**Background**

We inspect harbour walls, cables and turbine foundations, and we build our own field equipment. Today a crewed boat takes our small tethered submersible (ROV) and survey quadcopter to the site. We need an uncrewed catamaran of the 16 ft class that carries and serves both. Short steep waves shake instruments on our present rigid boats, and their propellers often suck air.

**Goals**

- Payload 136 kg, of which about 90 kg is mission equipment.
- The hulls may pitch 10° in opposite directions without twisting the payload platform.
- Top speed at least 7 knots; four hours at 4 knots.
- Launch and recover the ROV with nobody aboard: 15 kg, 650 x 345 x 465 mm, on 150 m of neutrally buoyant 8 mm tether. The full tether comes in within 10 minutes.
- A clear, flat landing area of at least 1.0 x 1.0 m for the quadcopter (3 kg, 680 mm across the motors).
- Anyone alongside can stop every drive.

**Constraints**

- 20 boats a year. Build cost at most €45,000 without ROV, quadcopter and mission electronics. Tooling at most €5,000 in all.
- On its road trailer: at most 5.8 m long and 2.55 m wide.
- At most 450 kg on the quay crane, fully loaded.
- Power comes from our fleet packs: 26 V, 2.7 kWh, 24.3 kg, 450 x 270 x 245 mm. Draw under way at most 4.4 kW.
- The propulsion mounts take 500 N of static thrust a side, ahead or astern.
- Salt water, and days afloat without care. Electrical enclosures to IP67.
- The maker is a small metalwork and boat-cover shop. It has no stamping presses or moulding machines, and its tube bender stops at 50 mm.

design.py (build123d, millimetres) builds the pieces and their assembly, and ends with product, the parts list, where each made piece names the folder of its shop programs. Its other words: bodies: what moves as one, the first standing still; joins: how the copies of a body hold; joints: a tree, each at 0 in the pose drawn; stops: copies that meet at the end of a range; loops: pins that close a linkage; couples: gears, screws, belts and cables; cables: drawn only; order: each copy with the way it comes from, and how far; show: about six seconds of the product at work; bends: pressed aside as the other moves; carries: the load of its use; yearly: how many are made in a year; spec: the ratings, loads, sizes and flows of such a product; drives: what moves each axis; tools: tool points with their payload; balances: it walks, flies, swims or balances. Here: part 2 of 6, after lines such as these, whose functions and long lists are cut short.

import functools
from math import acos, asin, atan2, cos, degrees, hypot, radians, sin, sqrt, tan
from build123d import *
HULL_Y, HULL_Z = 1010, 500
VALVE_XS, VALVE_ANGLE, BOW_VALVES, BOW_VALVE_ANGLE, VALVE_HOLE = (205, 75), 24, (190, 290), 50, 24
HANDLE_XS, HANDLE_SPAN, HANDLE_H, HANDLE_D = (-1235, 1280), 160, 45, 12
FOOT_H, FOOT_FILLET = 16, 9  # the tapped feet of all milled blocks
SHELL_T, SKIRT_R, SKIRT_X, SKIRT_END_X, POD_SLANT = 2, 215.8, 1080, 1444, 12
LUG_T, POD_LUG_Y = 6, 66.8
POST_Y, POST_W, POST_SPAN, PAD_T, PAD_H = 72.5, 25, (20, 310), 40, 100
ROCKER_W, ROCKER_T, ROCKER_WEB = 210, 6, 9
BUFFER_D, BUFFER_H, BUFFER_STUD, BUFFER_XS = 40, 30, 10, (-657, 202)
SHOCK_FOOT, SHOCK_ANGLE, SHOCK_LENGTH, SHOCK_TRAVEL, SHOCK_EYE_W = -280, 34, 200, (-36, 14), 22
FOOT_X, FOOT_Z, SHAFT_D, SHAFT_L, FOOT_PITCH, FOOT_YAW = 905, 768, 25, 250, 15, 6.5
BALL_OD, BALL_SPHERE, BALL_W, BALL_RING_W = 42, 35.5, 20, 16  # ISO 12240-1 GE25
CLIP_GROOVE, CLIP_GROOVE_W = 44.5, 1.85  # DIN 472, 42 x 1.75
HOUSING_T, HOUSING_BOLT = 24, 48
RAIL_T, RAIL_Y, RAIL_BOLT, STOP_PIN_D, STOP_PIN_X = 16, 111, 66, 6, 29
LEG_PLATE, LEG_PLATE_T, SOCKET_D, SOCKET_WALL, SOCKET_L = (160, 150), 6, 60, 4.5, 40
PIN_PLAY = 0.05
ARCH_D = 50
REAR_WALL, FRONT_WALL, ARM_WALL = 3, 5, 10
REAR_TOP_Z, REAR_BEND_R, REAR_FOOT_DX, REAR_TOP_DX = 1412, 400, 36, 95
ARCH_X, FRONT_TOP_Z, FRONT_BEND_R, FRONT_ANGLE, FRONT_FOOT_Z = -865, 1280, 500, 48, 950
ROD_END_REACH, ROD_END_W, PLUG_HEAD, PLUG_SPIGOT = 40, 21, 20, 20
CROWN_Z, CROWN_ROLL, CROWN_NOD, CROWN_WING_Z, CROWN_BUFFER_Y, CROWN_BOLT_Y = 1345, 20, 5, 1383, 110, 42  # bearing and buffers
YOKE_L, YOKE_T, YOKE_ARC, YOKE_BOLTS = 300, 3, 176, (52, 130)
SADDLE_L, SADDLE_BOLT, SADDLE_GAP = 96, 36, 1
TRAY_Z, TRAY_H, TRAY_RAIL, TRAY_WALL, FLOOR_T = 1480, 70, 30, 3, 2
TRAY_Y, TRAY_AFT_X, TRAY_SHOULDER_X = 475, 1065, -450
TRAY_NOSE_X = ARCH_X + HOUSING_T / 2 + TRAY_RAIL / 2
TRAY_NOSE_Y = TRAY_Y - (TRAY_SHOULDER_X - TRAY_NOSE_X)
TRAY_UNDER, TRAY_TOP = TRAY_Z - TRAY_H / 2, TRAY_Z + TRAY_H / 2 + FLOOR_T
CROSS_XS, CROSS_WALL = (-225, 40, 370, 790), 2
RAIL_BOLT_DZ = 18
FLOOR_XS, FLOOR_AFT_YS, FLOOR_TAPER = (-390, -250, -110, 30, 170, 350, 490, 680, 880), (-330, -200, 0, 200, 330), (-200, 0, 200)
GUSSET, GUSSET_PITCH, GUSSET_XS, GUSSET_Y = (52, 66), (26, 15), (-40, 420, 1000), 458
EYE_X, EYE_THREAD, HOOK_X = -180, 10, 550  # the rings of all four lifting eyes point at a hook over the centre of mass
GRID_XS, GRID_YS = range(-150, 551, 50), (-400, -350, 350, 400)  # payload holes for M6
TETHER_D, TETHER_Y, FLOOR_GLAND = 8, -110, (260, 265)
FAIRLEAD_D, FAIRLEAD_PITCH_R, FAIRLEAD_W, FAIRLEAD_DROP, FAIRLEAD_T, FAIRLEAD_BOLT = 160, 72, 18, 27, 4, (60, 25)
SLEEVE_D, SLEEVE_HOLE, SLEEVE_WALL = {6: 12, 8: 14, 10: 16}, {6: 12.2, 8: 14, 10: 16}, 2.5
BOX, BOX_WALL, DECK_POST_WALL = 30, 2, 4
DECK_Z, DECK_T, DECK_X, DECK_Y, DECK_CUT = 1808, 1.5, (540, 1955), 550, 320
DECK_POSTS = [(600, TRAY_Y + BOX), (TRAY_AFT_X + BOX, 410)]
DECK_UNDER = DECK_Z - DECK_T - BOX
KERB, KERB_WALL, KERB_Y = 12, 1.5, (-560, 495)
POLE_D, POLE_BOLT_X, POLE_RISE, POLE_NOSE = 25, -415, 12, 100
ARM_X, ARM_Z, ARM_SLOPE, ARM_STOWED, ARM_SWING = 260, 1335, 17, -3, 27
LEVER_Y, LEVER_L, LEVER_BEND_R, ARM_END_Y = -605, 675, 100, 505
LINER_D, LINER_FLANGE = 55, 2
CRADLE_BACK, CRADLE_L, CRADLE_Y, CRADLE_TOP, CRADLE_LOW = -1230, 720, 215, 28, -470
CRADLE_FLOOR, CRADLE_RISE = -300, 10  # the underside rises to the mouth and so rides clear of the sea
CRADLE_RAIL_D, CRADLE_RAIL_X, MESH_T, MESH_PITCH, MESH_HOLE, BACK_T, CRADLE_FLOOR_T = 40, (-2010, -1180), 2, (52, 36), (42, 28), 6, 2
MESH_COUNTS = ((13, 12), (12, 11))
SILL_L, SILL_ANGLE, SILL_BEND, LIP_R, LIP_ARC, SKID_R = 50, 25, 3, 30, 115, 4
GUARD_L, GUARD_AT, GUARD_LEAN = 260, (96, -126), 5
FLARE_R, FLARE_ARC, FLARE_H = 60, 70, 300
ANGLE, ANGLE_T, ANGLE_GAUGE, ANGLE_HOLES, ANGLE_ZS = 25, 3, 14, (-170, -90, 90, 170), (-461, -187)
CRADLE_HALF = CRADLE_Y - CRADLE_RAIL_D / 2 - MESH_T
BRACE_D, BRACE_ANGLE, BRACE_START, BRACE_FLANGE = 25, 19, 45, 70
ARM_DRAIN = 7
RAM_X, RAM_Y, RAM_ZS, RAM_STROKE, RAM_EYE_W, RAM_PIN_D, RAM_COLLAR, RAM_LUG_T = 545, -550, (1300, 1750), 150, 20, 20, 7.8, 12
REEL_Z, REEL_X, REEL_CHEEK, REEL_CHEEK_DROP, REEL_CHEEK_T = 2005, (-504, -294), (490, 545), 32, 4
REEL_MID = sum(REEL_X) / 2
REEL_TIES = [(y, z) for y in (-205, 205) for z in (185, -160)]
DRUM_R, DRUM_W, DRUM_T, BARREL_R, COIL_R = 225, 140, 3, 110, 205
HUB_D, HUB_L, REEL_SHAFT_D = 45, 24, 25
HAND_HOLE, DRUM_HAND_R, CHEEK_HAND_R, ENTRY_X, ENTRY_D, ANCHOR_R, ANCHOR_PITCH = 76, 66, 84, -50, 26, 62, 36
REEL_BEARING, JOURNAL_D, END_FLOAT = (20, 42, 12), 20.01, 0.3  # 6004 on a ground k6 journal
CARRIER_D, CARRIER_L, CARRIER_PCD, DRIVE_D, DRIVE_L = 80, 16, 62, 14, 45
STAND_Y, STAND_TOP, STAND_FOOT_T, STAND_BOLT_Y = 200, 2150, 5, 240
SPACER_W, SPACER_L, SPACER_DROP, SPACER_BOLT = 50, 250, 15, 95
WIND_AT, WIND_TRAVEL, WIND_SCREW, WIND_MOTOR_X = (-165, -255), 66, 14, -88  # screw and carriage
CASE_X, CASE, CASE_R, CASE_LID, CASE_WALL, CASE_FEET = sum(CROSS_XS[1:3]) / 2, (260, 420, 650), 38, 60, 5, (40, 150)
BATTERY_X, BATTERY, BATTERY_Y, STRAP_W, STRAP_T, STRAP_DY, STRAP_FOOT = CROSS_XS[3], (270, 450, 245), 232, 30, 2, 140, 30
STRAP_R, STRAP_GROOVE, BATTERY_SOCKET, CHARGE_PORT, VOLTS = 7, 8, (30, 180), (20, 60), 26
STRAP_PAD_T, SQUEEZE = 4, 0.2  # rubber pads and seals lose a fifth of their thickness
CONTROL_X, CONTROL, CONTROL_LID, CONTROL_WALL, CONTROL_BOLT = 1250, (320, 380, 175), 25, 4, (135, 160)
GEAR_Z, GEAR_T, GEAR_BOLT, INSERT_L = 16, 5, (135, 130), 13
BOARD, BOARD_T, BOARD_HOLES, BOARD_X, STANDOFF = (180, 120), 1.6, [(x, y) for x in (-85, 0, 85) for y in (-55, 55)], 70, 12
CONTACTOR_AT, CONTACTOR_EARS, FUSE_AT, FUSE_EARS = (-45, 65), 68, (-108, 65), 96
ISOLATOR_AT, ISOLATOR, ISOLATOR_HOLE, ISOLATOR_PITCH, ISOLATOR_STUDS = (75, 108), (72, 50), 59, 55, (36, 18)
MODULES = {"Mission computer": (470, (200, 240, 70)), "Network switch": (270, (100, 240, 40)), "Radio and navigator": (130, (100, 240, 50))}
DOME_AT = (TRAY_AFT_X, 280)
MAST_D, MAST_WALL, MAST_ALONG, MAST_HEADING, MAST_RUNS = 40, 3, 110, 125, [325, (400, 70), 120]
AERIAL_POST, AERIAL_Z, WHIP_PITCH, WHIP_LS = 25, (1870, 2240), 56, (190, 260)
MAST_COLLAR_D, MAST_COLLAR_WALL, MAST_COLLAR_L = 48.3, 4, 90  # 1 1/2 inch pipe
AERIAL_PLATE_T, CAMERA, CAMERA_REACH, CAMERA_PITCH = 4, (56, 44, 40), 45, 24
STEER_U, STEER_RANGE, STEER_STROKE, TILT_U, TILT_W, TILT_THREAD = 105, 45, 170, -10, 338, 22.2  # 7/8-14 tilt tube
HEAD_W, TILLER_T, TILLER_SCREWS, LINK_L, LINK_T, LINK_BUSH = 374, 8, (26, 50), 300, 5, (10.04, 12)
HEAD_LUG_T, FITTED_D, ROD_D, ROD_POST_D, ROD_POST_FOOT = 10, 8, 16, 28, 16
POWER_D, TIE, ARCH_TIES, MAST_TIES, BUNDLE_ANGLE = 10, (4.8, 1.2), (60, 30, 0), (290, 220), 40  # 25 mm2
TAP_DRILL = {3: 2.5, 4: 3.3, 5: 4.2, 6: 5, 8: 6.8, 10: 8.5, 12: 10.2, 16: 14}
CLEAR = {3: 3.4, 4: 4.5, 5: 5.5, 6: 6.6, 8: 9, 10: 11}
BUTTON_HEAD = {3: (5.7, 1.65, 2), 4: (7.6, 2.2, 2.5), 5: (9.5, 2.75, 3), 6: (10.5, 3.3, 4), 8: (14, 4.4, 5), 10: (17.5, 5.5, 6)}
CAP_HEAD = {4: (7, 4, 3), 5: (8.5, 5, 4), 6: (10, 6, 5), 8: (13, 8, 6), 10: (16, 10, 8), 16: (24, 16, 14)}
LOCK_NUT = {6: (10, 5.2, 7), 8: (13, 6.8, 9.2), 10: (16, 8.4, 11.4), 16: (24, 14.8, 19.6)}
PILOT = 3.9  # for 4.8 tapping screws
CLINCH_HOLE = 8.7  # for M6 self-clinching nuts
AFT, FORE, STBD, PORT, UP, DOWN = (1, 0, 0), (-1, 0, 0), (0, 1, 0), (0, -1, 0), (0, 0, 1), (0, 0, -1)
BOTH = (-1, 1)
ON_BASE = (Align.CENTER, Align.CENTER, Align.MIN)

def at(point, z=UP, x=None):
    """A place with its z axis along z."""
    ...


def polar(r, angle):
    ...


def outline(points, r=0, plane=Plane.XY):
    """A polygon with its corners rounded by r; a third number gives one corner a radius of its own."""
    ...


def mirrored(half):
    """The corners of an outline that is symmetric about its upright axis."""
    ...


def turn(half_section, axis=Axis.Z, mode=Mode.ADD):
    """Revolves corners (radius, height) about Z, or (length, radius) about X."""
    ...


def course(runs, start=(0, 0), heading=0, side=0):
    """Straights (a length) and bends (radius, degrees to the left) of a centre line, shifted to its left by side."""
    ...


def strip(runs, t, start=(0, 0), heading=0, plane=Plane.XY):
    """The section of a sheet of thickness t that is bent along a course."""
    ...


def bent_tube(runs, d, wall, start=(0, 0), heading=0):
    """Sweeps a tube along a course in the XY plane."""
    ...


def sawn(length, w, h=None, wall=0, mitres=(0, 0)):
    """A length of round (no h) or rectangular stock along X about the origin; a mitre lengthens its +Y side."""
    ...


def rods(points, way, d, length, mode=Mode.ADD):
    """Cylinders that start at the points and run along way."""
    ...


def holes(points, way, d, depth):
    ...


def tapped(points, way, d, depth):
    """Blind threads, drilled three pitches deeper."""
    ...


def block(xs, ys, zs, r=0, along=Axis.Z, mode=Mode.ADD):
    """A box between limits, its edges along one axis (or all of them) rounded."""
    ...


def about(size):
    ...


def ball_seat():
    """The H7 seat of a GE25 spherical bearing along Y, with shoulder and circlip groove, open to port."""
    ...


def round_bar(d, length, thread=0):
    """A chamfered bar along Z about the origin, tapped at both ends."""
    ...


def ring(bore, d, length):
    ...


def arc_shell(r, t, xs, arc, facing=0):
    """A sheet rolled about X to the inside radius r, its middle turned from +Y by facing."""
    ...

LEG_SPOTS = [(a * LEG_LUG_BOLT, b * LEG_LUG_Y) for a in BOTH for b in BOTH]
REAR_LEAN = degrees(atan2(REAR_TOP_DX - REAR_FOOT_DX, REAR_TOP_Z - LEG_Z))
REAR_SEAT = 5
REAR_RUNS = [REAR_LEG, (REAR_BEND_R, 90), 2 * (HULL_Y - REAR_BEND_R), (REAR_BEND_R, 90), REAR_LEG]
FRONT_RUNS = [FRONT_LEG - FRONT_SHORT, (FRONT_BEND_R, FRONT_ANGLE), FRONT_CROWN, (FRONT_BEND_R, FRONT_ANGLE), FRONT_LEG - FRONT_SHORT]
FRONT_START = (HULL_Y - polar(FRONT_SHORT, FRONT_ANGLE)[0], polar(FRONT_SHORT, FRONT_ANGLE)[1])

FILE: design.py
def make_leg_plate():
    with BuildPart() as plate:
        block(about(LEG_PLATE[0]), about(LEG_PLATE[1]), (-LEG_PLATE_T, 0), 16)
        holes([(x, y, 0) for x, y in LEG_SPOTS], DOWN, CLEAR[8], LEG_PLATE_T)
        holes([(s * REAR_FOOT_DX, 0, 0) for s in BOTH], DOWN, 7, LEG_PLATE_T)  # vents and drains the legs
    return plate.part


def make_leg_socket():
    with BuildPart() as socket:
        sawn(SOCKET_L, SOCKET_D, wall=SOCKET_WALL, mitres=(REAR_LEAN, 0))
    return socket.part


def make_rear_arch():
    with BuildPart() as arch:
        bent_tube(REAR_RUNS, ARCH_D, REAR_WALL, (HULL_Y, REAR_SEAT), 90)
    return arch.part


YOKE_D = ARCH_D + 2 * YOKE_T
YOKE_YS = [s * y for y in YOKE_BOLTS for s in BOTH]


def make_front_arch():
    """No weld softens its crown, and the bolt holes there lie on its neutral plane."""
    with BuildPart() as arch:
        bent_tube(FRONT_RUNS, ARCH_D, FRONT_WALL, FRONT_START, 180 - FRONT_ANGLE)
        holes([(y, FRONT_TOP_Z - FRONT_FOOT_Z, -ARCH_D / 2) for y in YOKE_YS], UP, CLEAR[8], ARCH_D)
    return arch.part


def make_crown_sleeve():
    """One of two half shells that are bolted round the front arch, each with a crown lug welded on."""
    with BuildPart() as half:
        arc_shell(ARCH_D / 2, YOKE_T, about(YOKE_L), YOKE_ARC)
        holes([(x, 0, 0) for x in YOKE_YS], STBD, CLEAR[8], YOKE_D)
    return half.part


def make_arch_plug():
    with BuildPart() as plug:
        spigot = ARCH_D / 2 - FRONT_WALL - 0.15
        turn([(8, -PLUG_SPIGOT), (spigot - 1, -PLUG_SPIGOT), (spigot, 1 - PLUG_SPIGOT), (spigot, 0), (ARCH_D / 2, 0), (ARCH_D / 2, 8), (16, PLUG_HEAD), (8, PLUG_HEAD)])
    return plug.part


def make_crown_lug():
    tube = FRONT_TOP_Z - CROWN_Z
    with BuildPart() as lug:
        extrude(outline(mirrored([(70, tube - 16, 4), (70, tube + 14, 8), (16, 25, 22)]), plane=Plane.YZ), LUG_T / 2, both=True)
        holes([(-LUG_T / 2, 0, 0)], AFT, SHAFT_D, LUG_T)
        holes([(-LUG_T / 2, y, tube) for y in about(2 * YOKE_BOLTS[0])], AFT, CLEAR[8], LUG_T)
    return lug.part


def make_crown_pin():
    return round_bar(SHAFT_D - PIN_PLAY, YOKE_D + 2 * LUG_T, 8)


def make_crown_spacer():
    return ring(SHAFT_D + 0.1, 29, (YOKE_D - BALL_W) / 2 - 0.15)


CROWN_SPOTS = [(a * CROWN_BOLT_Y, b * RAIL_BOLT_DZ) for a in BOTH for b in BOTH]


def make_crown_hanger():
    """Holds the central ball under the tray's nose; its wings carry the roll buffers."""
    wing, top = CROWN_WING_Z - CROWN_Z, TRAY_Z + TRAY_H / 2 - CROWN_Z
    tip = CROWN_BUFFER_Y + BUFFER_D / 2
    half = [(26, -31, 26), (44, wing, 12), (tip, wing, 2), (tip, wing + FOOT_H, 3), (58, wing + FOOT_H, 25), (58, top, 8)]
    with BuildPart() as hanger:
        with BuildSketch(Plane.XZ):
            add(outline(mirrored(half)))
            with Locations((0, 95)):
                RectangleRounded(50, 100, 14, mode=Mode.SUBTRACT)
        extrude(amount=HOUSING_T / 2, both=True)
        ball_seat()
        holes([(x, -HOUSING_T / 2, TRAY_Z - CROWN_Z + z) for x, z in CROWN_SPOTS], STBD, CLEAR[8], HOUSING_T)
        holes([(s * CROWN_BUFFER_Y, 0, wing) for s in BOTH], UP, 8, FOOT_H)
    return hanger.part


def half_block(bore, height, gap, waist=0):
    """One half of a split block, above a bore along Y."""
    side = [(SADDLE_L / 2, gap / 2)]
    if waist:
        side += [(SADDLE_L / 2, 32, 4), (waist, 44, 10), (waist, height - 44, 10), (SADDLE_L / 2, height - 32, 4)]
    with BuildSketch(Plane.XZ) as sketch:
        add(outline(mirrored(side + [(SADDLE_L / 2, height, 3)])))
        Circle(bore / 2, mode=Mode.SUBTRACT)
    extrude(sketch.sketch, TRAY_RAIL / 2, both=True)


SADDLE_H = TRAY_UNDER - REAR_TOP_Z


def make_arch_saddle():
    """Two of them squeeze a rear arch tube under the tray's rail."""
    with BuildPart() as saddle:
        half_block(ARCH_D, SADDLE_H, SADDLE_GAP)
        holes([(s * SADDLE_BOLT, 0, 0) for s in BOTH], UP, CLEAR[8], SADDLE_H)
    return saddle.part


# ---------------------------------------------------------------- tray

GUSSET_SPOTS = [(a * GUSSET_PITCH[0] / 2, b * GUSSET_PITCH[1]) for a in BOTH for b in (-1.5, -0.5, 0.5, 1.5)]
SADDLE_XS = [FOOT_X + s * REAR_TOP_DX for s in BOTH]
RAIL_BOLT_XS = [x + s * SADDLE_BOLT for x in (*SADDLE_XS, ARM_X) for s in BOTH]
SIDE_MID, BEARER_Z = (TRAY_AFT_X + TRAY_SHOULDER_X) / 2, TRAY_TOP - FLOOR_T - BOX / 2
TAPERS = [at(((TRAY_NOSE_X + TRAY_SHOULDER_X) / 2, s * (TRAY_NOSE_Y + TRAY_Y) / 2, TRAY_Z), (0, 0, s), (1, s, 0)) for s in BOTH]
FLOOR_SPOTS = [(x, s * TRAY_Y) for x in FLOOR_XS for s in BOTH] + [(TRAY_AFT_X, y) for y in FLOOR_AFT_YS]
FLOOR_SPOTS += [tuple((rail * Pos(x, 0, 0)).position)[:2] for rail in TAPERS for x in FLOOR_TAPER]
STAND_SPOTS = [(x, s * STAND_BOLT_Y) for x in CROSS_XS[:2] for s in BOTH]
CASE_SPOTS = [(20 + a * CASE_FEET[0], b * CASE_FEET[1]) for a in BOTH for b in BOTH]
STRAP_YS = [a * BATTERY_Y + b * STRAP_DY for a in BOTH for b in BOTH]
STRAP_BOLT = BATTERY[0] / 2 + 22
STRAP_SPOTS = [(BATTERY_X + s * STRAP_BOLT, y) for y in STRAP_YS for s in BOTH]
FAIRLEAD_AT = Vector(REEL_MID + FAIRLEAD_PITCH_R, TETHER_Y, TRAY_TOP - FAIRLEAD_DROP)
FAIRLEAD_SPOTS = [(a * FAIRLEAD_BOLT[0], b * FAIRLEAD_BOLT[1]) for a in BOTH for b in BOTH]


def tray_rail(length, mitres, upright=(), across=(), gussets=(), wall=TRAY_WALL):
    """A rail of the tray, +Y outboard. upright: (x, d) and across: (x, z) are holes right through."""
    with BuildPart() as rail:
        sawn(length, TRAY_RAIL, TRAY_H, wall, mitres)
        for x, d in upright:
            holes([(x, 0, TRAY_H / 2)], DOWN, d, TRAY_H)
        if across:
            holes([(x, TRAY_RAIL / 2, z) for x, z in across], PORT, SLEEVE_HOLE[8], TRAY_RAIL)
        for x in gussets:
            holes([(x + u, TRAY_RAIL / 2, z) for u, z in GUSSET_SPOTS], PORT, PILOT, wall)
    return rail.part


def make_side_rail():
    upright = [(x - SIDE_MID, PILOT) for x in FLOOR_XS] + [(x - SIDE_MID, SLEEVE_HOLE[8]) for x in RAIL_BOLT_XS]
    upright += [(EYE_X - SIDE_MID, SLEEVE_HOLE[EYE_THREAD])]
    across = [(DECK_POSTS[0][0] - SIDE_MID, s * RAIL_BOLT_DZ) for s in BOTH] + [(POLE_BOLT_X - SIDE_MID, 0)]
    return tray_rail(TRAY_AFT_X - TRAY_SHOULDER_X, (22.5, 45), upright, across, [x - SIDE_MID for x in GUSSET_XS])


def make_taper_rail():
    length = (TRAY_Y - TRAY_NOSE_Y) * sqrt(2)
    return tray_rail(length, (22.5, 22.5), [(x, PILOT) for x in FLOOR_TAPER], [(MAST_ALONG, s * RAIL_BOLT_DZ) for s in BOTH])


def make_nose_rail():
    return tray_rail(2 * TRAY_NOSE_Y, (22.5, 22.5), across=CROWN_SPOTS)


def make_aft_rail():
    upright = [(y, PILOT) for y in FLOOR_AFT_YS] + [(-DOME_AT[1], SLEEVE_HOLE[8])]
    return tray_rail(2 * TRAY_Y, (45, 45), upright, [(a * DECK_POSTS[1][1], b * RAIL_BOLT_DZ) for a in BOTH for b in BOTH], about(2 * GUSSET_Y))


def make_cross_rail():
    return tray_rail(2 * TRAY_Y - TRAY_RAIL, (0, 0), [(s * STAND_BOLT_Y, SLEEVE_HOLE[8]) for s in BOTH], wall=CROSS_WALL)


def make_tray_floor():
    edge, skew = TRAY_RAIL / 2, TRAY_RAIL / 2 * tan(radians(22.5))
    half = [(TRAY_NOSE_X - edge, TRAY_NOSE_Y + skew), (TRAY_SHOULDER_X - skew, TRAY_Y + edge), (TRAY_AFT_X + edge, TRAY_Y + edge)]
    m8 = [(x, s * TRAY_Y) for x in RAIL_BOLT_XS for s in BOTH] + STAND_SPOTS + [DOME_AT]
    m6 = STRAP_SPOTS + [(CASE_X + x, y) for x, y in CASE_SPOTS] + [(x, y) for x in GRID_XS for y in GRID_YS]
    m6 += [(FAIRLEAD_AT.X + x, TETHER_Y + y) for x, y in FAIRLEAD_SPOTS]
    eyes = [(EYE_X, s * TRAY_Y) for s in BOTH]
    with BuildPart() as floor:
        with BuildSketch():
            add(outline(half + [(x, -y) for x, y in reversed(half)], 3))
            for spots, d in ((FLOOR_SPOTS, CLEAR[5]), (m8, CLEAR[8]), (m6, CLEAR[6]), (eyes, CLEAR[EYE_THREAD]), ([FLOOR_GLAND], 16.4)):
                with Locations(*spots):
                    Circle(d / 2, mode=Mode.SUBTRACT)
            with Locations((FAIRLEAD_AT.X, TETHER_Y)):
                RectangleRounded(FAIRLEAD_D + 10, FAIRLEAD_W + 2 * FAIRLEAD_T + 2, 3, mode=Mode.SUBTRACT)
        extrude(amount=-FLOOR_T)
    return floor.part


def make_rail_plate():
    """A face plate screwed to a rail; the welded frame behind it carries the load."""
    with BuildPart() as plate:
        block(about(GUSSET[0]), about(GUSSET[1]), (0, FLOOR_T), 5)
        holes([(x, y, 0) for x, y in GUSSET_SPOTS], UP, CLEAR[5], FLOOR_T)
    return plate.part


def box_tube(length, mitres=(0, 0), bolts=(), d=SLEEVE_HOLE[8], wall=BOX_WALL):
    """Square tube along X, with bolt holes along Y."""
    with BuildPart() as tube:
        sawn(length, BOX, BOX, wall, mitres)
        if bolts:
            holes([(x, BOX / 2, 0) for x in bolts], PORT, d, BOX)
    return tube.part


def sleeve(bolt, length):
    with BuildPart() as tube:
        sawn(length, SLEEVE_D[bolt], wall=SLEEVE_WALL)
    return tube.part


def make_tall_sleeve():
    return sleeve(8, TRAY_H)


def make_eye_sleeve():
    return sleeve(EYE_THREAD, TRAY_H)


def make_short_sleeve():
    return sleeve(8, BOX)


def make_middle_sleeve():
    return sleeve(8, PAD_T)


def make_spacer_sleeve():
    return sleeve(8, SPACER_W)


def make_pole_sleeve():
    return sleeve(8, POLE_D)


def make_shelf_sleeve():
    return sleeve(6, BOX)


SHELF_L = 2 * (CONTROL_X - TRAY_AFT_X) - TRAY_RAIL


def make_shelf_arm():
    return box_tube(SHELF_L, bolts=about(2 * CONTROL_BOLT[0]), d=SLEEVE_HOLE[6])


def make_case_bearer():
    """Lies between two cross rails and takes the screws of the case"""
    return box_tube(CROSS_XS[2] - CROSS_XS[1] - TRAY_RAIL, bolts=[x for x, y in CASE_SPOTS if y > 0], d=SLEEVE_HOLE[6])


def make_strap_pad():
    with BuildPart() as pad:
        block(about(100), about(STRAP_W - 2), (0, STRAP_PAD_T), 4)
    return pad.part


STRAP_LEG, STRAP_TOP = BATTERY[2] - STRAP_GROOVE + (1 - SQUEEZE) * STRAP_PAD_T - 2 * STRAP_R, BATTERY[0] + STRAP_T - 2 * STRAP_R
STRAP_RUNS = [STRAP_FOOT, (STRAP_R, 90), STRAP_LEG, (STRAP_R, -90), STRAP_TOP, (STRAP_R, -90), STRAP_LEG, (STRAP_R, 90), STRAP_FOOT]
STRAP_START = (-STRAP_TOP / 2 - 2 * STRAP_R - STRAP_FOOT, STRAP_T / 2)


def make_battery_strap():
    with BuildPart() as strap:
        extrude(strip(STRAP_RUNS, STRAP_T, STRAP_START), STRAP_W / 2, both=True)
        holes([(s * STRAP_BOLT, 0, 0) for s in BOTH], STBD, CLINCH_HOLE, STRAP_T)
    return strap.part


# ---------------------------------------------------------------- landing deck and mast

DECK_AFT_Y = DECK_Y - DECK_CUT
POST_L = DECK_UNDER - TRAY_UNDER
POLE_L = (DECK_POSTS[0][0] - BOX / 2 - POLE_BOLT_X) / cos(radians(POLE_RISE)) + POLE_NOSE


def make_deck_front():
    return box_tube(2 * DECK_Y, (45, 45))


def make_deck_side():
    return box_tube(DECK_X[1] - DECK_CUT - DECK_X[0], (45, 22.5))


def make_deck_corner():
    return box_tube(DECK_CUT * sqrt(2), (22.5, 22.5))


def make_deck_back():
    return box_tube(2 * DECK_AFT_Y, (22.5, 22.5), [0], 4.5)  # the hole vents the welded frame


def make_deck_beam():
    return box_tube(2 * DECK_Y - BOX, bolts=[0], d=4.5)


def make_deck_post():
    return box_tube(POST_L, bolts=[(TRAY_H - POST_L) / 2 + s * RAIL_BOLT_DZ for s in BOTH], wall=DECK_POST_WALL)


def make_deck_kerb():
    with BuildPart() as kerb:
        sawn(KERB_Y[1] - KERB_Y[0], KERB, KERB, KERB_WALL)
    return kerb.part


def make_deck_panel():
    edge, skew = BOX / 2, BOX / 2 * tan(radians(22.5))
    length = DECK_X[1] - DECK_X[0]
    half = [(-edge, DECK_Y + edge), (length - DECK_CUT + skew, DECK_Y + edge), (length + edge, DECK_AFT_Y + skew)]
    with BuildPart() as panel:
        extrude(outline(half + [(x, -y) for x, y in reversed(half)], 3), -DECK_T)
    return panel.part


def make_deck_brace():
    """Braces the post that takes the launch ram's push."""
    with BuildPart() as pole:
        sawn(POLE_L, POLE_D, wall=2, mitres=(0, POLE_RISE))
        holes([(POLE_NOSE - POLE_L / 2, 0, POLE_D / 2)], DOWN, SLEEVE_HOLE[8], POLE_D)
    return pole.part


def make_ram_bracket():
    with BuildPart() as bracket:
        reach = DECK_POSTS[0][0] + BOX / 2 - 5 - RAM_X
        extrude(outline([(-20, -22), (14, -32), (40, -90), (reach, -90), (reach, 24), (-20, 24)], 6, Plane.XZ), RAM_LUG_T / 2, both=True)
        holes([(0, -RAM_LUG_T / 2, 0)], STBD, 10.4, RAM_LUG_T)
    return bracket.part


MAST_FOOT = (TAPERS[0] * Pos(MAST_ALONG, (TRAY_RAIL + MAST_D) / 2, TRAY_H / 2)).position
MAST = at(MAST_FOOT, (*polar(1, MAST_HEADING + 90), 0), UP)  # x up, y the way that the mast leans
MAST_TOP = course(MAST_RUNS)[-1] @ 0.8


def make_mast():
    way = Vector(0, *polar(1, 225 - MAST_HEADING))
    with BuildPart() as mast:
        bent_tube(MAST_RUNS, MAST_D, MAST_WALL)
        holes([Vector(TRAY_H / 2 + s * RAIL_BOLT_DZ, 0, 0) - way * MAST_D for s in BOTH], way, SLEEVE_HOLE[8], 2 * MAST_D)
    return mast.part


def make_mast_collar():
    """Stiffens the mast where it leaves the tray's rail."""
    with BuildPart() as collar:
        sawn(MAST_COLLAR_L, MAST_COLLAR_D, wall=MAST_COLLAR_WALL)
    return collar.part


def make_aerial_post():
    with BuildPart() as post:
        sawn(AERIAL_Z[1] - AERIAL_Z[0], AERIAL_POST, AERIAL_POST, 2)
    return post.part


def make_camera_plate():
    """Welded under the aerial post, square to the boat, so that the camera looks dead ahead."""
    with BuildPart() as plate:
        block((-CAMERA_REACH - 22, 24), about(48), (-AERIAL_PLATE_T, 0), 6)
        holes([(-CAMERA_REACH, y, 0) for y in about(CAMERA_PITCH)], DOWN, CLEAR[6], AERIAL_PLATE_T)
        holes([(0, 0, 0)], DOWN, 7, AERIAL_PLATE_T)  # vents and drains the post
    return plate.part


def make_aerial_plate():
    with BuildPart() as plate:
        block(about(WHIP_PITCH + 50), about(40), (0, AERIAL_PLATE_T), 6)
        holes([(s * WHIP_PITCH / 2, 0, 0) for s in BOTH], UP, 16.4, AERIAL_PLATE_T)
    return plate.part


# ---------------------------------------------------------------- launch arm and cradle

ARM = Pos(ARM_X, 0, ARM_Z) * Rot(0, -ARM_SLOPE, 0)
LEVER_RUNS = [ARM_END_Y - LEVER_Y - LEVER_BEND_R, (LEVER_BEND_R, 90), LEVER_L - LEVER_BEND_R]
RAM_ON_ARM = (ARM.inverse() * Pos(RAM_X, 0, RAM_ZS[0])).position
BOOM_L = -CRADLE_BACK - ARCH_D / 2 - 5
BRACE_L = (-CRADLE_BACK - LUG_T) / cos(radians(BRACE_ANGLE)) - BRACE_START
BRACE_Y = -(ARCH_D + BRACE_D) / 2 - LUG_T
ARM_DRAIN_SPOTS = [(0, ARM_WALL + (ARM_DRAIN - ARCH_D) / 2), (BRACE_Y, (CRADLE_BACK + LUG_T) * tan(radians(BRACE_ANGLE)))]
PIVOT_CAP_H = 38


def make_arm_lever():
    """The cross tube, bent aft on the port side into the lever. It is bent in T4 and then aged."""
    with BuildPart() as lever:
        bent_tube(LEVER_RUNS, ARCH_D, ARM_WALL, (0, ARM_END_Y), -90)
    return lever.part


def make_lever_lug():
    with BuildPart() as lug:
        extrude(outline(mirrored([(26, -20, 18), (60, 15 - RAM_ON_ARM.Z, 4)]), plane=Plane.XZ), RAM_LUG_T / 2, both=True)
        holes([(0, -RAM_LUG_T / 2, 0)], STBD, 10.4, RAM_LUG_T)
    return lug.part


def make_arm_collar():
    return ring(ARCH_D + 0.2, 66, LUG_T)


def make_boom():
    with BuildPart() as boom:
        sawn(BOOM_L, ARCH_D, wall=ARM_WALL)
    return boom.part


def make_boom_gusset():
    with BuildPart() as gusset:
        extrude(outline([(38, 38, 30), (-40, 38), (-200, 8), (-200, -78), (38, -38, 30)], 10, Plane.XZ), LUG_T / 2, both=True)
        holes([(0, -LUG_T / 2, 0)], STBD, ARCH_D + 0.2, LUG_T)
    return gusset.part


def make_boom_brace():
    with BuildPart() as brace:
        sawn(BRACE_L, BRACE_D, wall=2, mitres=(BRACE_ANGLE, 0))
    return brace.part


def make_brace_flange():
    return ring(ARM_DRAIN, BRACE_FLANGE, LUG_T)


def cradle_tube(length):
    with BuildPart() as tube:
        sawn(length, CRADLE_RAIL_D, wall=2)
    return tube.part


def make_cradle_rail():
    return cradle_tube(CRADLE_RAIL_X[1] - CRADLE_RAIL_X[0])


def make_cradle_cross_tube():
    return cradle_tube(2 * CRADLE_HALF)


def make_window_guard():
    """Three of them keep the tether off the edges of the window and of the floor"""
    return cradle_tube(GUARD_L)


def make_cradle_angle():
    """Three of them frame the basket's aft end and take the screws of the back."""
    with BuildPart() as angle:
        block(about(2 * CRADLE_HALF), (0, ANGLE), (0, ANGLE))
        block(about(2 * CRADLE_HALF), (ANGLE_T, ANGLE), (ANGLE_T, ANGLE), mode=Mode.SUBTRACT)
        holes([(x, ANGLE_GAUGE, 0) for x in ANGLE_HOLES], UP, CLEAR[6], ANGLE_T)
    return angle.part


CRADLE_INSIDE = CRADLE_BACK - BACK_T
ANGLES = [at((CRADLE_INSIDE, 0, ANGLE_ZS[0]), FORE, PORT)] + [at((CRADLE_INSIDE, s * CRADLE_HALF, ANGLE_ZS[1]), FORE, (0, 0, -s)) for s in BOTH]
BACK_SPOTS = [tuple((angle * Pos(x, ANGLE_GAUGE, 0)).position)[1:] for angle in ANGLES for x in ANGLE_HOLES]


def make_cradle_flare():
    """Leads the ROV, and its tether, into the mouth."""
    with BuildPart() as flare:
        arc_shell(FLARE_R, MESH_T, about(FLARE_H), FLARE_ARC)
    return flare.part


SIDE_AT = Vector(CRADLE_BACK - CRADLE_L / 2, 0, (CRADLE_TOP + CRADLE_LOW) / 2)


def make_cradle_side():
    (w, h), top = MESH_HOLE, CRADLE_TOP - SIDE_AT.Z

    def rail(x):
        return (CRADLE_RAIL_X[1] - SIDE_AT.X - x) * tan(radians(CRADLE_RISE)) - top

    with BuildPart() as side:
        border = outline([(x, rail(x) - 6) for x in about(CRADLE_L)] + [(-x, top + 6) for x in about(CRADLE_L)], 4).wire()
        diamond = outline([(w / 2, 0), (0, h / 2), (-w / 2, 0), (0, -h / 2)]).wire()
        grid = [place for columns, rows in MESH_COUNTS for place in GridLocations(*MESH_PITCH, columns, rows) if place.position.Y > rail(place.position.X) + h]
        extrude(Plane.XZ.offset(-MESH_T / 2) * Face(border, [diamond.moved(place) for place in grid]), MESH_T)
    return side.part


def make_cradle_back():
    """The tether comes in through its window; boom and brace drain through it."""
    with BuildPart() as back:
        block((-BACK_T, 0), about(2 * CRADLE_HALF), (CRADLE_LOW, CRADLE_TOP + 6), 3, Axis.X)
        extrude(outline(mirrored([(105, -385, 30), (75, -55, 55)]), plane=Plane.YZ), -BACK_T, mode=Mode.SUBTRACT)
        holes([(0, y, z) for y, z in BACK_SPOTS], FORE, CLEAR[6], BACK_T)
        holes([(0, y, z) for y, z in ARM_DRAIN_SPOTS], FORE, ARM_DRAIN, BACK_T)
    return back.part


CRADLE_SOLE = CRADLE_L - 30


def make_cradle_floor():
    """Slotted to drain. Its sill runs uphill when stowed and downhill when launching, and ends in a rolled lip for the tether."""
    runs = [CRADLE_SOLE, (SILL_BEND + CRADLE_FLOOR_T / 2, -SILL_ANGLE), SILL_L, (LIP_R, LIP_ARC), 10]
    with BuildPart() as floor:
        extrude(strip(runs, CRADLE_FLOOR_T, (0, -CRADLE_FLOOR_T / 2), 180, Plane.XZ), CRADLE_HALF, both=True)
        with BuildSketch():
            with Locations((-CRADLE_SOLE / 2, 0)), GridLocations(90, 0, 7, 1):
                SlotOverall(240, 50, rotation=90)
            with GridLocations(0, 2 * CRADLE_HALF, 1, 2):
                RectangleRounded(2 * ANGLE + 2, 2 * ANGLE + 2, 2)
        extrude(amount=-CRADLE_FLOOR_T, mode=Mode.SUBTRACT)
    return floor.part


def make_pivot_hanger():
    with BuildPart() as hanger:
        half_block(LINER_D, TRAY_UNDER - ARM_Z, 0, 26)
        tapped([(s * SADDLE_BOLT, 0, 0) for s in BOTH], UP, 8, 21)
        tapped([(s * SADDLE_BOLT, 0, TRAY_UNDER - ARM_Z) for s in BOTH], DOWN, 8, 21)
    return hanger.part


def make_pivot_cap():
    with BuildPart() as cap:
        half_block(LINER_D, PIVOT_CAP_H, 0)
        holes([(s * SADDLE_BOLT, 0, 0) for s in BOTH], UP, CLEAR[8], PIVOT_CAP_H)
    return cap.part


TRUNNION_L = RAM_COLLAR + RAM_EYE_W + 0.4


def make_ram_trunnion():
    with BuildPart() as trunnion:
        r = (RAM_PIN_D - PIN_PLAY) / 2
        turn([(5.1, 0), (15, 0), (15, RAM_COLLAR), (r, RAM_COLLAR), (r, TRUNNION_L - 0.5), (r - 0.5, TRUNNION_L), (5.1, TRUNNION_L)])
    return trunnion.part


# ---------------------------------------------------------------- tether reel

STAND_POST_L = STAND_TOP - BOX - TRAY_TOP - STAND_FOOT_T
STAND_L = CROSS_XS[1] - CROSS_XS[0]
SPACER_ZS = (-SPACER_BOLT, 0, SPACER_BOLT)
SPACER_SPOTS = [(s * STAND_Y, z - SPACER_DROP) for s in BOTH for z in SPACER_ZS]
ANCHOR_SPOTS = [(y, ANCHOR_R) for y in about(ANCHOR_PITCH)]
CARRIER_SPOTS = [polar(CARRIER_PCD / 2, 45 + 90 * k) for k in range(4)]
FLANGE_SPOTS = [(s * CARRIER_PCD / 2, 0) for s in BOTH]
WIND_SPOTS = [(WIND_AT[0] + s * WIND_SCREW, WIND_AT[1]) for s in BOTH]
REEL_HALF = ROCKER_W / 2 + REEL_CHEEK_T

HUB_BOLT = DRUM_W / 2 + DRUM_T + HUB_L - 9


def make_stand_post():
    return box_tube(STAND_POST_L, bolts=[REEL_Z - SPACER_DROP + z - (STAND_TOP - BOX - STAND_POST_L / 2) for z in SPACER_ZS])


def make_stand_rail():
    return box_tube(STAND_L + BOX)


def make_stand_beam():
    return box_tube(2 * STAND_Y - BOX, bolts=[0], d=4.5)


def make_stand_foot():
    with BuildPart() as foot:
        block(about(STAND_L + BOX + 16), (-BOX / 2 - 8, STAND_BOLT_Y - STAND_Y + 15), (0, STAND_FOOT_T), 6)
        holes([(x, STAND_BOLT_Y - STAND_Y, 0) for x in about(STAND_L)], UP, CLEAR[8], STAND_FOOT_T)
    return foot.part


def make_reel_spacer():
    with BuildPart() as spacer:
        sawn(SPACER_L, SPACER_W, BOX, 3)
        holes([(z, SPACER_W / 2, 0) for z in SPACER_ZS], PORT, SLEEVE_HOLE[8], SPACER_W)
    return spacer.part


def make_reel_cheek():
    with BuildPart() as cheek:
        with BuildSketch(Plane.YZ):
            with Locations((0, -REEL_CHEEK_DROP)):
                RectangleRounded(*REEL_CHEEK, 55)
            for spots, d in (([(0, 0)], 36), ([(0, CHEEK_HAND_R)], HAND_HOLE), (REEL_TIES + SPACER_SPOTS, CLEAR[8]), (CARRIER_SPOTS + WIND_SPOTS, CLEAR[6])):
                with Locations(*spots):
                    Circle(d / 2, mode=Mode.SUBTRACT)
        extrude(amount=REEL_CHEEK_T / 2, both=True)
    return cheek.part


def make_drum_flange():
    """Its hand holes open the barrel: they drain it, and the tether's anchor and plug are reached through them."""
    with BuildPart() as flange:
        with BuildSketch():
            Circle(DRUM_R)
            Circle(REEL_SHAFT_D / 2 + 1, mode=Mode.SUBTRACT)
            with PolarLocations(165, 8):
                SlotOverall(85, 36, rotation=90, mode=Mode.SUBTRACT)
            with PolarLocations(DRUM_HAND_R, 2):
                Circle(HAND_HOLE / 2, mode=Mode.SUBTRACT)
            with Locations(*ANCHOR_SPOTS):
                Circle(CLEAR[6] / 2, mode=Mode.SUBTRACT)
        extrude(amount=DRUM_T)
    return flange.part


def make_drum_barrel():
    with BuildPart() as barrel:
        turn([(-DRUM_W / 2, BARREL_R - SHELL_T), (DRUM_W / 2, BARREL_R - SHELL_T), (DRUM_W / 2, BARREL_R), (-DRUM_W / 2, BARREL_R)], Axis.X)
        holes([(ENTRY_X, 0, 0)], STBD, ENTRY_D, BARREL_R + 1)  # the tether's inner end slants in to its anchor
    return barrel.part


def make_drum_hub():
    with BuildPart() as hub:
        Cylinder(HUB_D / 2, HUB_L, align=ON_BASE)
        Hole(REEL_SHAFT_D / 2 + 0.15)
        holes([(-HUB_D / 2, 0, HUB_L - 9)], AFT, 6.2, HUB_D)
    return hub.part


REEL_SHAFT_ENDS = (-REEL_HALF - CARRIER_L, REEL_HALF + CARRIER_L + DRIVE_L)
KEY, KEY_AT = (5, 25), REEL_SHAFT_ENDS[1] - 20  # DIN 6885 A, 5 x 5 x 25


def make_reel_shaft():
    """Bored at the front for the slip ring's leads, keyed at the back for the gearmotor."""
    front, back = REEL_SHAFT_ENDS
    seat, body, drive = JOURNAL_D / 2, REEL_SHAFT_D / 2, DRIVE_D / 2 - 0.01
    with BuildPart() as shaft:
        turn([(0, front), (seat - 0.5, front), (seat, front + 0.5), (seat, -REEL_HALF), (body, -REEL_HALF), (body, REEL_HALF), (seat, REEL_HALF),
              (seat, -front - 1.5), (seat - 0.5, -front - 1), (drive, -front - 1), (drive, back - 0.5), (drive - 0.5, back), (0, back)])
        holes([(0, 0, front)], UP, TAP_DRILL[12], 82)
        holes([(0, 0, front)], UP, 12, 14)
        holes([(-body, 0, HUB_BOLT)], AFT, 6.2, REEL_SHAFT_D)
        holes([(0, 0, ENTRY_X)], AFT, 8.5, body)
        with BuildSketch(Plane((drive - 3, 0, KEY_AT), x_dir=UP, z_dir=AFT)):
            SlotOverall(KEY[1], KEY[0])
        extrude(amount=5, mode=Mode.SUBTRACT)
    return shaft.part


def make_bearing_carrier():
    seat, deep = REEL_BEARING[1] / 2, REEL_BEARING[2] + END_FLOAT
    with BuildPart() as carrier:
        turn([(seat + 0.5, 0), (CARRIER_D / 2 - 1, 0), (CARRIER_D / 2 - 1, CARRIER_L), (18, CARRIER_L), (18, deep), (seat, deep), (seat, 0.5)])
        holes([(x, y, 0) for x, y in CARRIER_SPOTS + FLANGE_SPOTS], UP, 6, CARRIER_L)
    return carrier.part


# ---------------------------------------------------------------- steering links and electrics

def make_tiller():
    with BuildPart() as tiller:
        with BuildSketch():
            with Locations(((TILT_U + TILLER_SCREWS[1]) / 2, 0)):
                SlotCenterToCenter(TILLER_SCREWS[1] - TILT_U, 26)
        extrude(amount=-TILLER_T)
        holes([(TILT_U, 0, 0)], DOWN, 8, TILLER_T)
        holes([(u, 0, 0) for u in TILLER_SCREWS], DOWN, FITTED_D, TILLER_T)  # reamed for fitted bolts
    return tiller.part


def make_rod_post():
    """Sits on the full round of the steering rod; its cross pin lies on the rod's neutral plane."""
    top = HEAD_W - TILT_W
    with BuildPart() as post:
        rods([(0, 0, -ROD_POST_FOOT)], UP, ROD_POST_D, ROD_POST_FOOT + top)
        chamfer(post.edges().filter_by(GeomType.CIRCLE), 0.8)
        tapped([(0, 0, top)], DOWN, 8, 12)
        holes([(0, -ROD_POST_D / 2, 0)], STBD, ROD_D, ROD_POST_D)
        holes([(-ROD_POST_D / 2, 0, 0)], AFT, STOP_PIN_D, ROD_POST_D)
    return post.part


def make_drag_link():
    with BuildPart() as link:
        with BuildSketch():
            SlotCenterToCenter(LINK_L, 24, rotation=90)
        extrude(amount=LINK_T)
        holes([(0, y, 0) for y in about(LINK_L)], UP, LINK_BUSH[1], LINK_T)
    return link.part


CONTROL_SPOTS = [(a * CONTROL_BOLT[0], b * CONTROL_BOLT[1]) for a in BOTH for b in BOTH]
GEAR_SPOTS = [(a * GEAR_BOLT[0], b * GEAR_BOLT[1]) for a in BOTH for b in BOTH]
ISOLATOR_SPOTS = [(x, y) for x in about(ISOLATOR_PITCH) for y in about(ISOLATOR_PITCH)]
BOARD_SPOTS = [(BOARD_X - y, x) for x, y in BOARD_HOLES]
SWITCHGEAR_SPOTS = [(x, a * y + b * ears / 2) for (x, y), ears in ((CONTACTOR_AT, CONTACTOR_EARS), (FUSE_AT, FUSE_EARS)) for a in BOTH for b in BOTH]
CHASSIS_SPOTS = [(y, z) for y in about(320) for z in (70, CASE[2] - 70)]
MODULE_SPOTS = [(s * (size[1] / 2 + 10), z) for z, size in MODULES.values() for s in BOTH]


def make_gear_plate():
    """Carries contactors, fuses and drive board in the control box"""
    with BuildPart() as plate:
        block(about(CONTROL[0] - 24), about(CONTROL[1] - 24), (0, GEAR_T), 12)
        for spots, d in ((GEAR_SPOTS, CLEAR[6]), (SWITCHGEAR_SPOTS, 4), (BOARD_SPOTS, 3)):
            holes([(x, y, 0) for x, y in spots], UP, d, GEAR_T)
    return plate.part


def make_chassis_plate():
    """Carries the modules in the case, and leads their heat to the exchanger"""
    with BuildPart() as plate:
        block((-GEAR_T, 0), about(350), (50, CASE[2] - 50), 12, Axis.X)
        for spots, d in ((CHASSIS_SPOTS, CLEAR[6]), (MODULE_SPOTS, 4)):
            holes([(0, y, z) for y, z in spots], FORE, d, GEAR_T)
    return plate.part


def make_drive_board():
    """Microcontroller, five motor bridges, two RS-485 ports and the contactor output"""
    with BuildPart() as board:
        Box(*BOARD, BOARD_T, align=ON_BASE)
        holes([(x, y, 0) for x, y in BOARD_HOLES], UP, 3.2, BOARD_T)
    return board.part


# ---------------------------------------------------------------- standard parts

def hex_socket(z, across, depth):
    with BuildSketch(Plane.XY.offset(z)) as socket:
        RegularPolygon(across / 2, 6, major_radius=False)
    extrude(socket.sketch, -depth, mode=Mode.SUBTRACT)


def hexagon(z, across, height):
    with BuildSketch(Plane.XY.offset(z)) as flats:
        RegularPolygon(across / 2, 6, major_radius=False)
    extrude(flats.sketch, height)


def make_button_screw(d, length):
    head, high, key = BUTTON_HEAD[d]
    with BuildPart() as screw:
        turn([(0, -length), (d / 2, -length), (d / 2, 0), (head / 2, 0), (head / 2, 0.15 * high), (0.42 * head, 0.55 * high), (0.24 * head, high), (0, high)])
        hex_socket(high, key, 0.6 * high)
    return screw.part


def make_cap_screw(d, length):
    head, high, key = CAP_HEAD[d]
    with BuildPart() as screw:
        turn([(0, -length), (d / 2, -length), (d / 2, 0), (head / 2, 0), (head / 2, 0.9 * high), (head / 2 - 0.1 * high, high), (0, high)])
        hex_socket(high, key, 0.55 * high)
    return screw.part


def make_tapping_screw():
    with BuildPart() as screw:
        turn([(0, -13), (0.5, -13), (2.4, -9.2), (2.4, 0), (4.55, 0), (4.55, 2.3), (3, 4), (0, 4)])
        for w, h in ((4.4, 1), (1, 4.4)):
            block(about(w), about(h), (1.8, 4), mode=Mode.SUBTRACT)
    return screw.part


def make_set_screw():
    with BuildPart() as screw:
        turn([(0, -8), (2.4, -8), (3, -7.4), (3, 0), (0, 0)])
        hex_socket(0, 3, 2.4)
    return screw.part


def make_shoulder_screw():
    with BuildPart() as screw:
        turn([(0, -8), (4, -8), (4, 0), (4.975, 0), (4.975, LINK_T + 0.4), (8, LINK_T + 0.4), (8, 12), (0, 12)])
        hex_socket(12, 5, 4)
    return screw.part


def make_fitted_bolt():
    """ISO 7379, shoulder 8 x 16."""
    r = FITTED_D / 2 - 0.015
    with BuildPart() as bolt:
        turn([(0, -27), (3, -27), (3, -16), (r, -16), (r, 0), (6.5, 0), (6.5, 5.5), (0, 5.5)])
        hex_socket(5.5, 4, 3.3)
    return bolt.part


def make_clinch_nut():
    with BuildPart() as nut:
        turn([(3, -0.9), (CLINCH_HOLE / 2, -0.9), (CLINCH_HOLE / 2, 0), (5.5, 0), (5.5, 4), (3, 4)])
    return nut.part


def make_lock_nut(d):
    across, high, overall = LOCK_NUT[d]
    with BuildPart() as nut:
        hexagon(0, across, high)
        Cylinder(0.45 * across, overall, align=ON_BASE)
        Hole(d / 2)
    return nut.part


def thin_nut(d, across, high):
    with BuildPart() as nut:
        hexagon(0, across, high)
        Hole(d / 2)
    return nut.part


def flanged_bush(bore, d, length, flange, t):
    """Sold 0.1 over its H7 seat, and shut in by its flange. Drawn as pressed in"""
    with BuildPart() as bush:
        turn([(bore / 2 + 0.02, t - length), (d / 2 - 0.4, t - length), (d / 2, t + 1 - length), (d / 2, 0), (flange / 2, 0), (flange / 2, t), (bore / 2 + 0.02, t)])
    return bush.part


def ball(sphere, width, bore):
    """The ball of a spherical bearing, bored along Y."""
    with BuildPart() as part:
        Sphere(sphere / 2, rotation=(90, 0, 0))
        Box(sphere, width, sphere, mode=Mode.INTERSECT)
        holes([(0, -width / 2, 0)], STBD, bore, width)
    return part.part


def make_ball_outer_ring():
    with BuildPart() as outer:
        Cylinder(BALL_OD / 2, BALL_RING_W, rotation=(90, 0, 0))
        Sphere(BALL_SPHERE / 2 + 0.04, rotation=(90, 0, 0), mode=Mode.SUBTRACT)
    return outer.part


def make_circlip():
    with BuildPart() as clip:
        add(ring(36.5, CLIP_GROOVE, 1.75))
        block(about(8), (0, CLIP_GROOVE), (0, 2), mode=Mode.SUBTRACT)
    return clip.part


def make_rod_end():
    with BuildPart() as body:
        Cylinder(21, 13, rotation=(90, 0, 0))
        fillet(body.edges().filter_by(GeomType.CIRCLE), 2.25)
        turn([(0, -17.6), (9.3, -17.6), (9, -23), (8, -26), (8, -64), (6.6, -66), (0, -66)])
        Sphere(14.33, rotation=(90, 0, 0), mode=Mode.SUBTRACT)
    return body.part


def buffer(d, high, stud, length):
    with BuildPart() as part:
        turn([(0, -length), (stud / 2, -length), (stud / 2, 0), (d / 2, 0), (d / 2, high, d / 40), (0, high)])
    return part.part


def make_handle():
    with BuildPart() as handle:
        leg = HANDLE_H - 16
        bent_tube([leg, (16, 90), HANDLE_SPAN - 32, (16, 90), leg], HANDLE_D, 0, (HANDLE_SPAN / 2, 0), 90)
        holes([(x, 0, 0) for x in about(HANDLE_SPAN)], STBD, 6, 16)
    return handle.part


def valve(d):
    """A boat valve whose flange is bonded to the fabric. The soft flange is drawn flat"""
    with BuildPart() as part:
        r = VALVE_HOLE / 2 - 0.05
        turn([(0, -28), (r, -28), (r, 0), (d / 2, 0), (d / 2 - 3, 4), (d / 4 + 3, 5), (d / 4 + 2, 11), (0, 11)])
        block(about(d / 2), about(5), (11, 15), 2)
    return part.part


def tube_plug(d, wall, cable=0):
    r = d / 2 - wall + 0.3
    with BuildPart() as plug:
        turn([(cable / 2, 0), (r - 2, 0), (r - 2, -9), (r - 0.9, -9), (r, -7.5), (r, 0), (d / 2, 0), (d / 2, 3, 2), (cable / 2, 3)])
    return plug.part


def make_drain_plug():
    with BuildPart() as plug:
        turn([(0, -14), (5, -14), (5, 0), (10, 0), (10, 2), (0, 2)])
        hexagon(2, 13, 6)
    return plug.part


def make_lifting_eye():
    with BuildPart() as eye:
        Cone(12.5, 10, 13, align=ON_BASE)
        with Locations((0, 0, 27)):
            Torus(17.5, 5, rotation=(90, 0, 0))
        holes([(0, 0, 0)], UP, EYE_THREAD, 18)
    return eye.part


def make_pivot_liner():
    """One half of a split polymer bush with two flanges, along X."""
    half, r = TRAY_RAIL / 2, ARCH_D / 2 + 0.3
    with BuildPart() as liner:
        section = mirrored([(half + LINER_FLANGE, r), (half + LINER_FLANGE, 32), (half, 32), (half, LINER_D / 2)])
        revolve(outline(section), Axis.X, 180)
    return liner.part


def make_key():
    with BuildPart() as key:
        with BuildSketch():
            SlotOverall(KEY[1], KEY[0])
        extrude(amount=KEY[0])
    return key.part


def make_standoff():
    with BuildPart() as standoff:
        hexagon(0, 5.5, STANDOFF)
        rods([(0, 0, 0)], DOWN, 3, 6)
        holes([(0, 0, STANDOFF)], DOWN, 3, 7)
    return standoff.part


def gland(d, across, high, cable):
    """Its insert closes on the cable. Drawn for the thickest one"""
    with BuildPart() as part:
        hexagon(0, across, 7)
        turn([(0, -13), (d / 2, -13), (d / 2, 3), (0.48 * across, 3), (0.48 * across, high, 3), (0, high)])
        Hole(cable / 2)
    return part.part


def make_fairlead():
    """The body of a through-deck block, about its axle."""
    half = FAIRLEAD_W / 2 + 0.3
    with BuildPart() as body:
        block(about(FAIRLEAD_D + 40), about(2 * FAIRLEAD_BOLT[1] + 20), (FAIRLEAD_DROP, FAIRLEAD_DROP + FAIRLEAD_T), 16)
        rods([(0, -FAIRLEAD_W / 2 - FAIRLEAD_T, 0)], STBD, FAIRLEAD_D + 4, FAIRLEAD_W + 2 * FAIRLEAD_T)
        block(about(2 * FAIRLEAD_D), about(FAIRLEAD_D), (FAIRLEAD_DROP + FAIRLEAD_T, FAIRLEAD_D), mode=Mode.SUBTRACT)
        block(about(FAIRLEAD_D + 6), (-half, half), about(2 * FAIRLEAD_D), mode=Mode.SUBTRACT)
        rods([(0, -half, 0)], STBD, 16, 2 * half)
        holes([(x, y, FAIRLEAD_DROP) for x, y in FAIRLEAD_SPOTS], UP, CLEAR[6], FAIRLEAD_T)
    return body.part


def make_fairlead_sheave():
    r, root = FAIRLEAD_D / 2, FAIRLEAD_PITCH_R - TETHER_D / 2
    return turned_along(*mirrored([(FAIRLEAD_W / 2, 8.05), (FAIRLEAD_W / 2, r), (7, r), (3.6, root, 4.4)]))


def spring_pin(length):
    """6.4 across when free. Drawn as driven in, with its slit shut"""
    return ring(STOP_PIN_D - 2.4, STOP_PIN_D + 0.04, length)


def cable_tie(d, bundle, reach):
    """Drawn tight round a tube and a bundle, whose middle lies at reach along X."""
    slope = degrees(acos((d - bundle) / 2 / reach))
    with BuildPart() as tie:
        for grow, mode in ((TIE[1], Mode.ADD), (0, Mode.SUBTRACT)):
            (x, y), (u, v) = polar(d / 2 + grow, slope), polar(bundle / 2 + grow, slope)
            with BuildSketch():
                with BuildLine():
                    ThreePointArc((x, y), (-d / 2 - grow, 0), (x, -y))
                    ThreePointArc((reach + u, -v), (reach + bundle / 2 + grow, 0), (reach + u, v))
                    for s in BOTH:
                        Line((x, s * y), (reach + u, s * v))
                make_face()
            extrude(amount=TIE[0] / 2, both=True, mode=mode)
        block([reach + bundle / 2 + x for x in (0.6, 6)], about(8), about(8), 1)
    return tie.part


def cable_mount(width, high):
    """A bonded base with its tie round cables that run along X."""
    with BuildPart() as mount:
        block(about(28), about(width + 18), (0, 1), 4)
        block(about(TIE[0]), about(width + 2 * TIE[1]), (0, 1 + high + TIE[1]), 3, Axis.X)
        block(about(TIE[0]), about(width), (1, 1 + high), 2, Axis.X, Mode.SUBTRACT)
    return mount.part


# ---------------------------------------------------------------- shocks and actuators

def eye(z, d, width, bore):
    rods([(0, -width / 2, z)], STBD, d, width)
    holes([(0, -width / 2, z)], STBD, bore, width)


SHOCK_PISTON = (110, 120)


def make_shock_damper():
    low, high = SHOCK_PISTON
    with BuildPart() as damper:
        turn([(0, 6), (8, 6), (8, 20), (14, 26), (14, low), (19.95, low), (19.95, high), (0, high)])
        eye(0, 22, SHOCK_EYE_W, 8.1)
    return damper.part


def make_shock_can():
    low, high = SHOCK_PISTON[0] - SHOCK_TRAVEL[1], SHOCK_PISTON[1] - SHOCK_TRAVEL[0]
    top = SHOCK_LENGTH - 22
    with BuildPart() as can:
        turn([(14.05, low - 16), (20, low - 16), (23, low - 8), (23, top, 6), (8, top), (8, SHOCK_LENGTH - 6), (0, SHOCK_LENGTH - 6), (0, high), (20, high), (20, low), (14.05, low)])
        rods([(-20, 0, top - 12)], FORE, 9, 16)  # air valve
        eye(SHOCK_LENGTH, 22, SHOCK_EYE_W, 8.1)
    return can.part


RAM_SHUT = 316  # between its eyes
RAM_OUT = RAM_ZS[1] - RAM_ZS[0] - RAM_SHUT


def make_launch_ram():
    """In-line motor, gear and screw, hanging from its upper eye."""
    end = 24 - RAM_SHUT
    with BuildPart() as ram:
        turn([(0, -14), (9, -14), (9, -50), (25, -50, 4), (25, -165, 3), (16, -174), (16, end), (11.05, end), (11.05, -95), (0, -95)])
        eye(0, 36, RAM_EYE_W, RAM_PIN_D + 0.05)
    return ram.part


def make_launch_rod():
    with BuildPart() as rod:
        turn([(0, 14), (9, 14), (9, 20), (11, 22), (11, RAM_SHUT - 95), (0, RAM_SHUT - 95)])
        eye(0, 36, RAM_EYE_W, RAM_PIN_D + 0.05)
    return rod.part
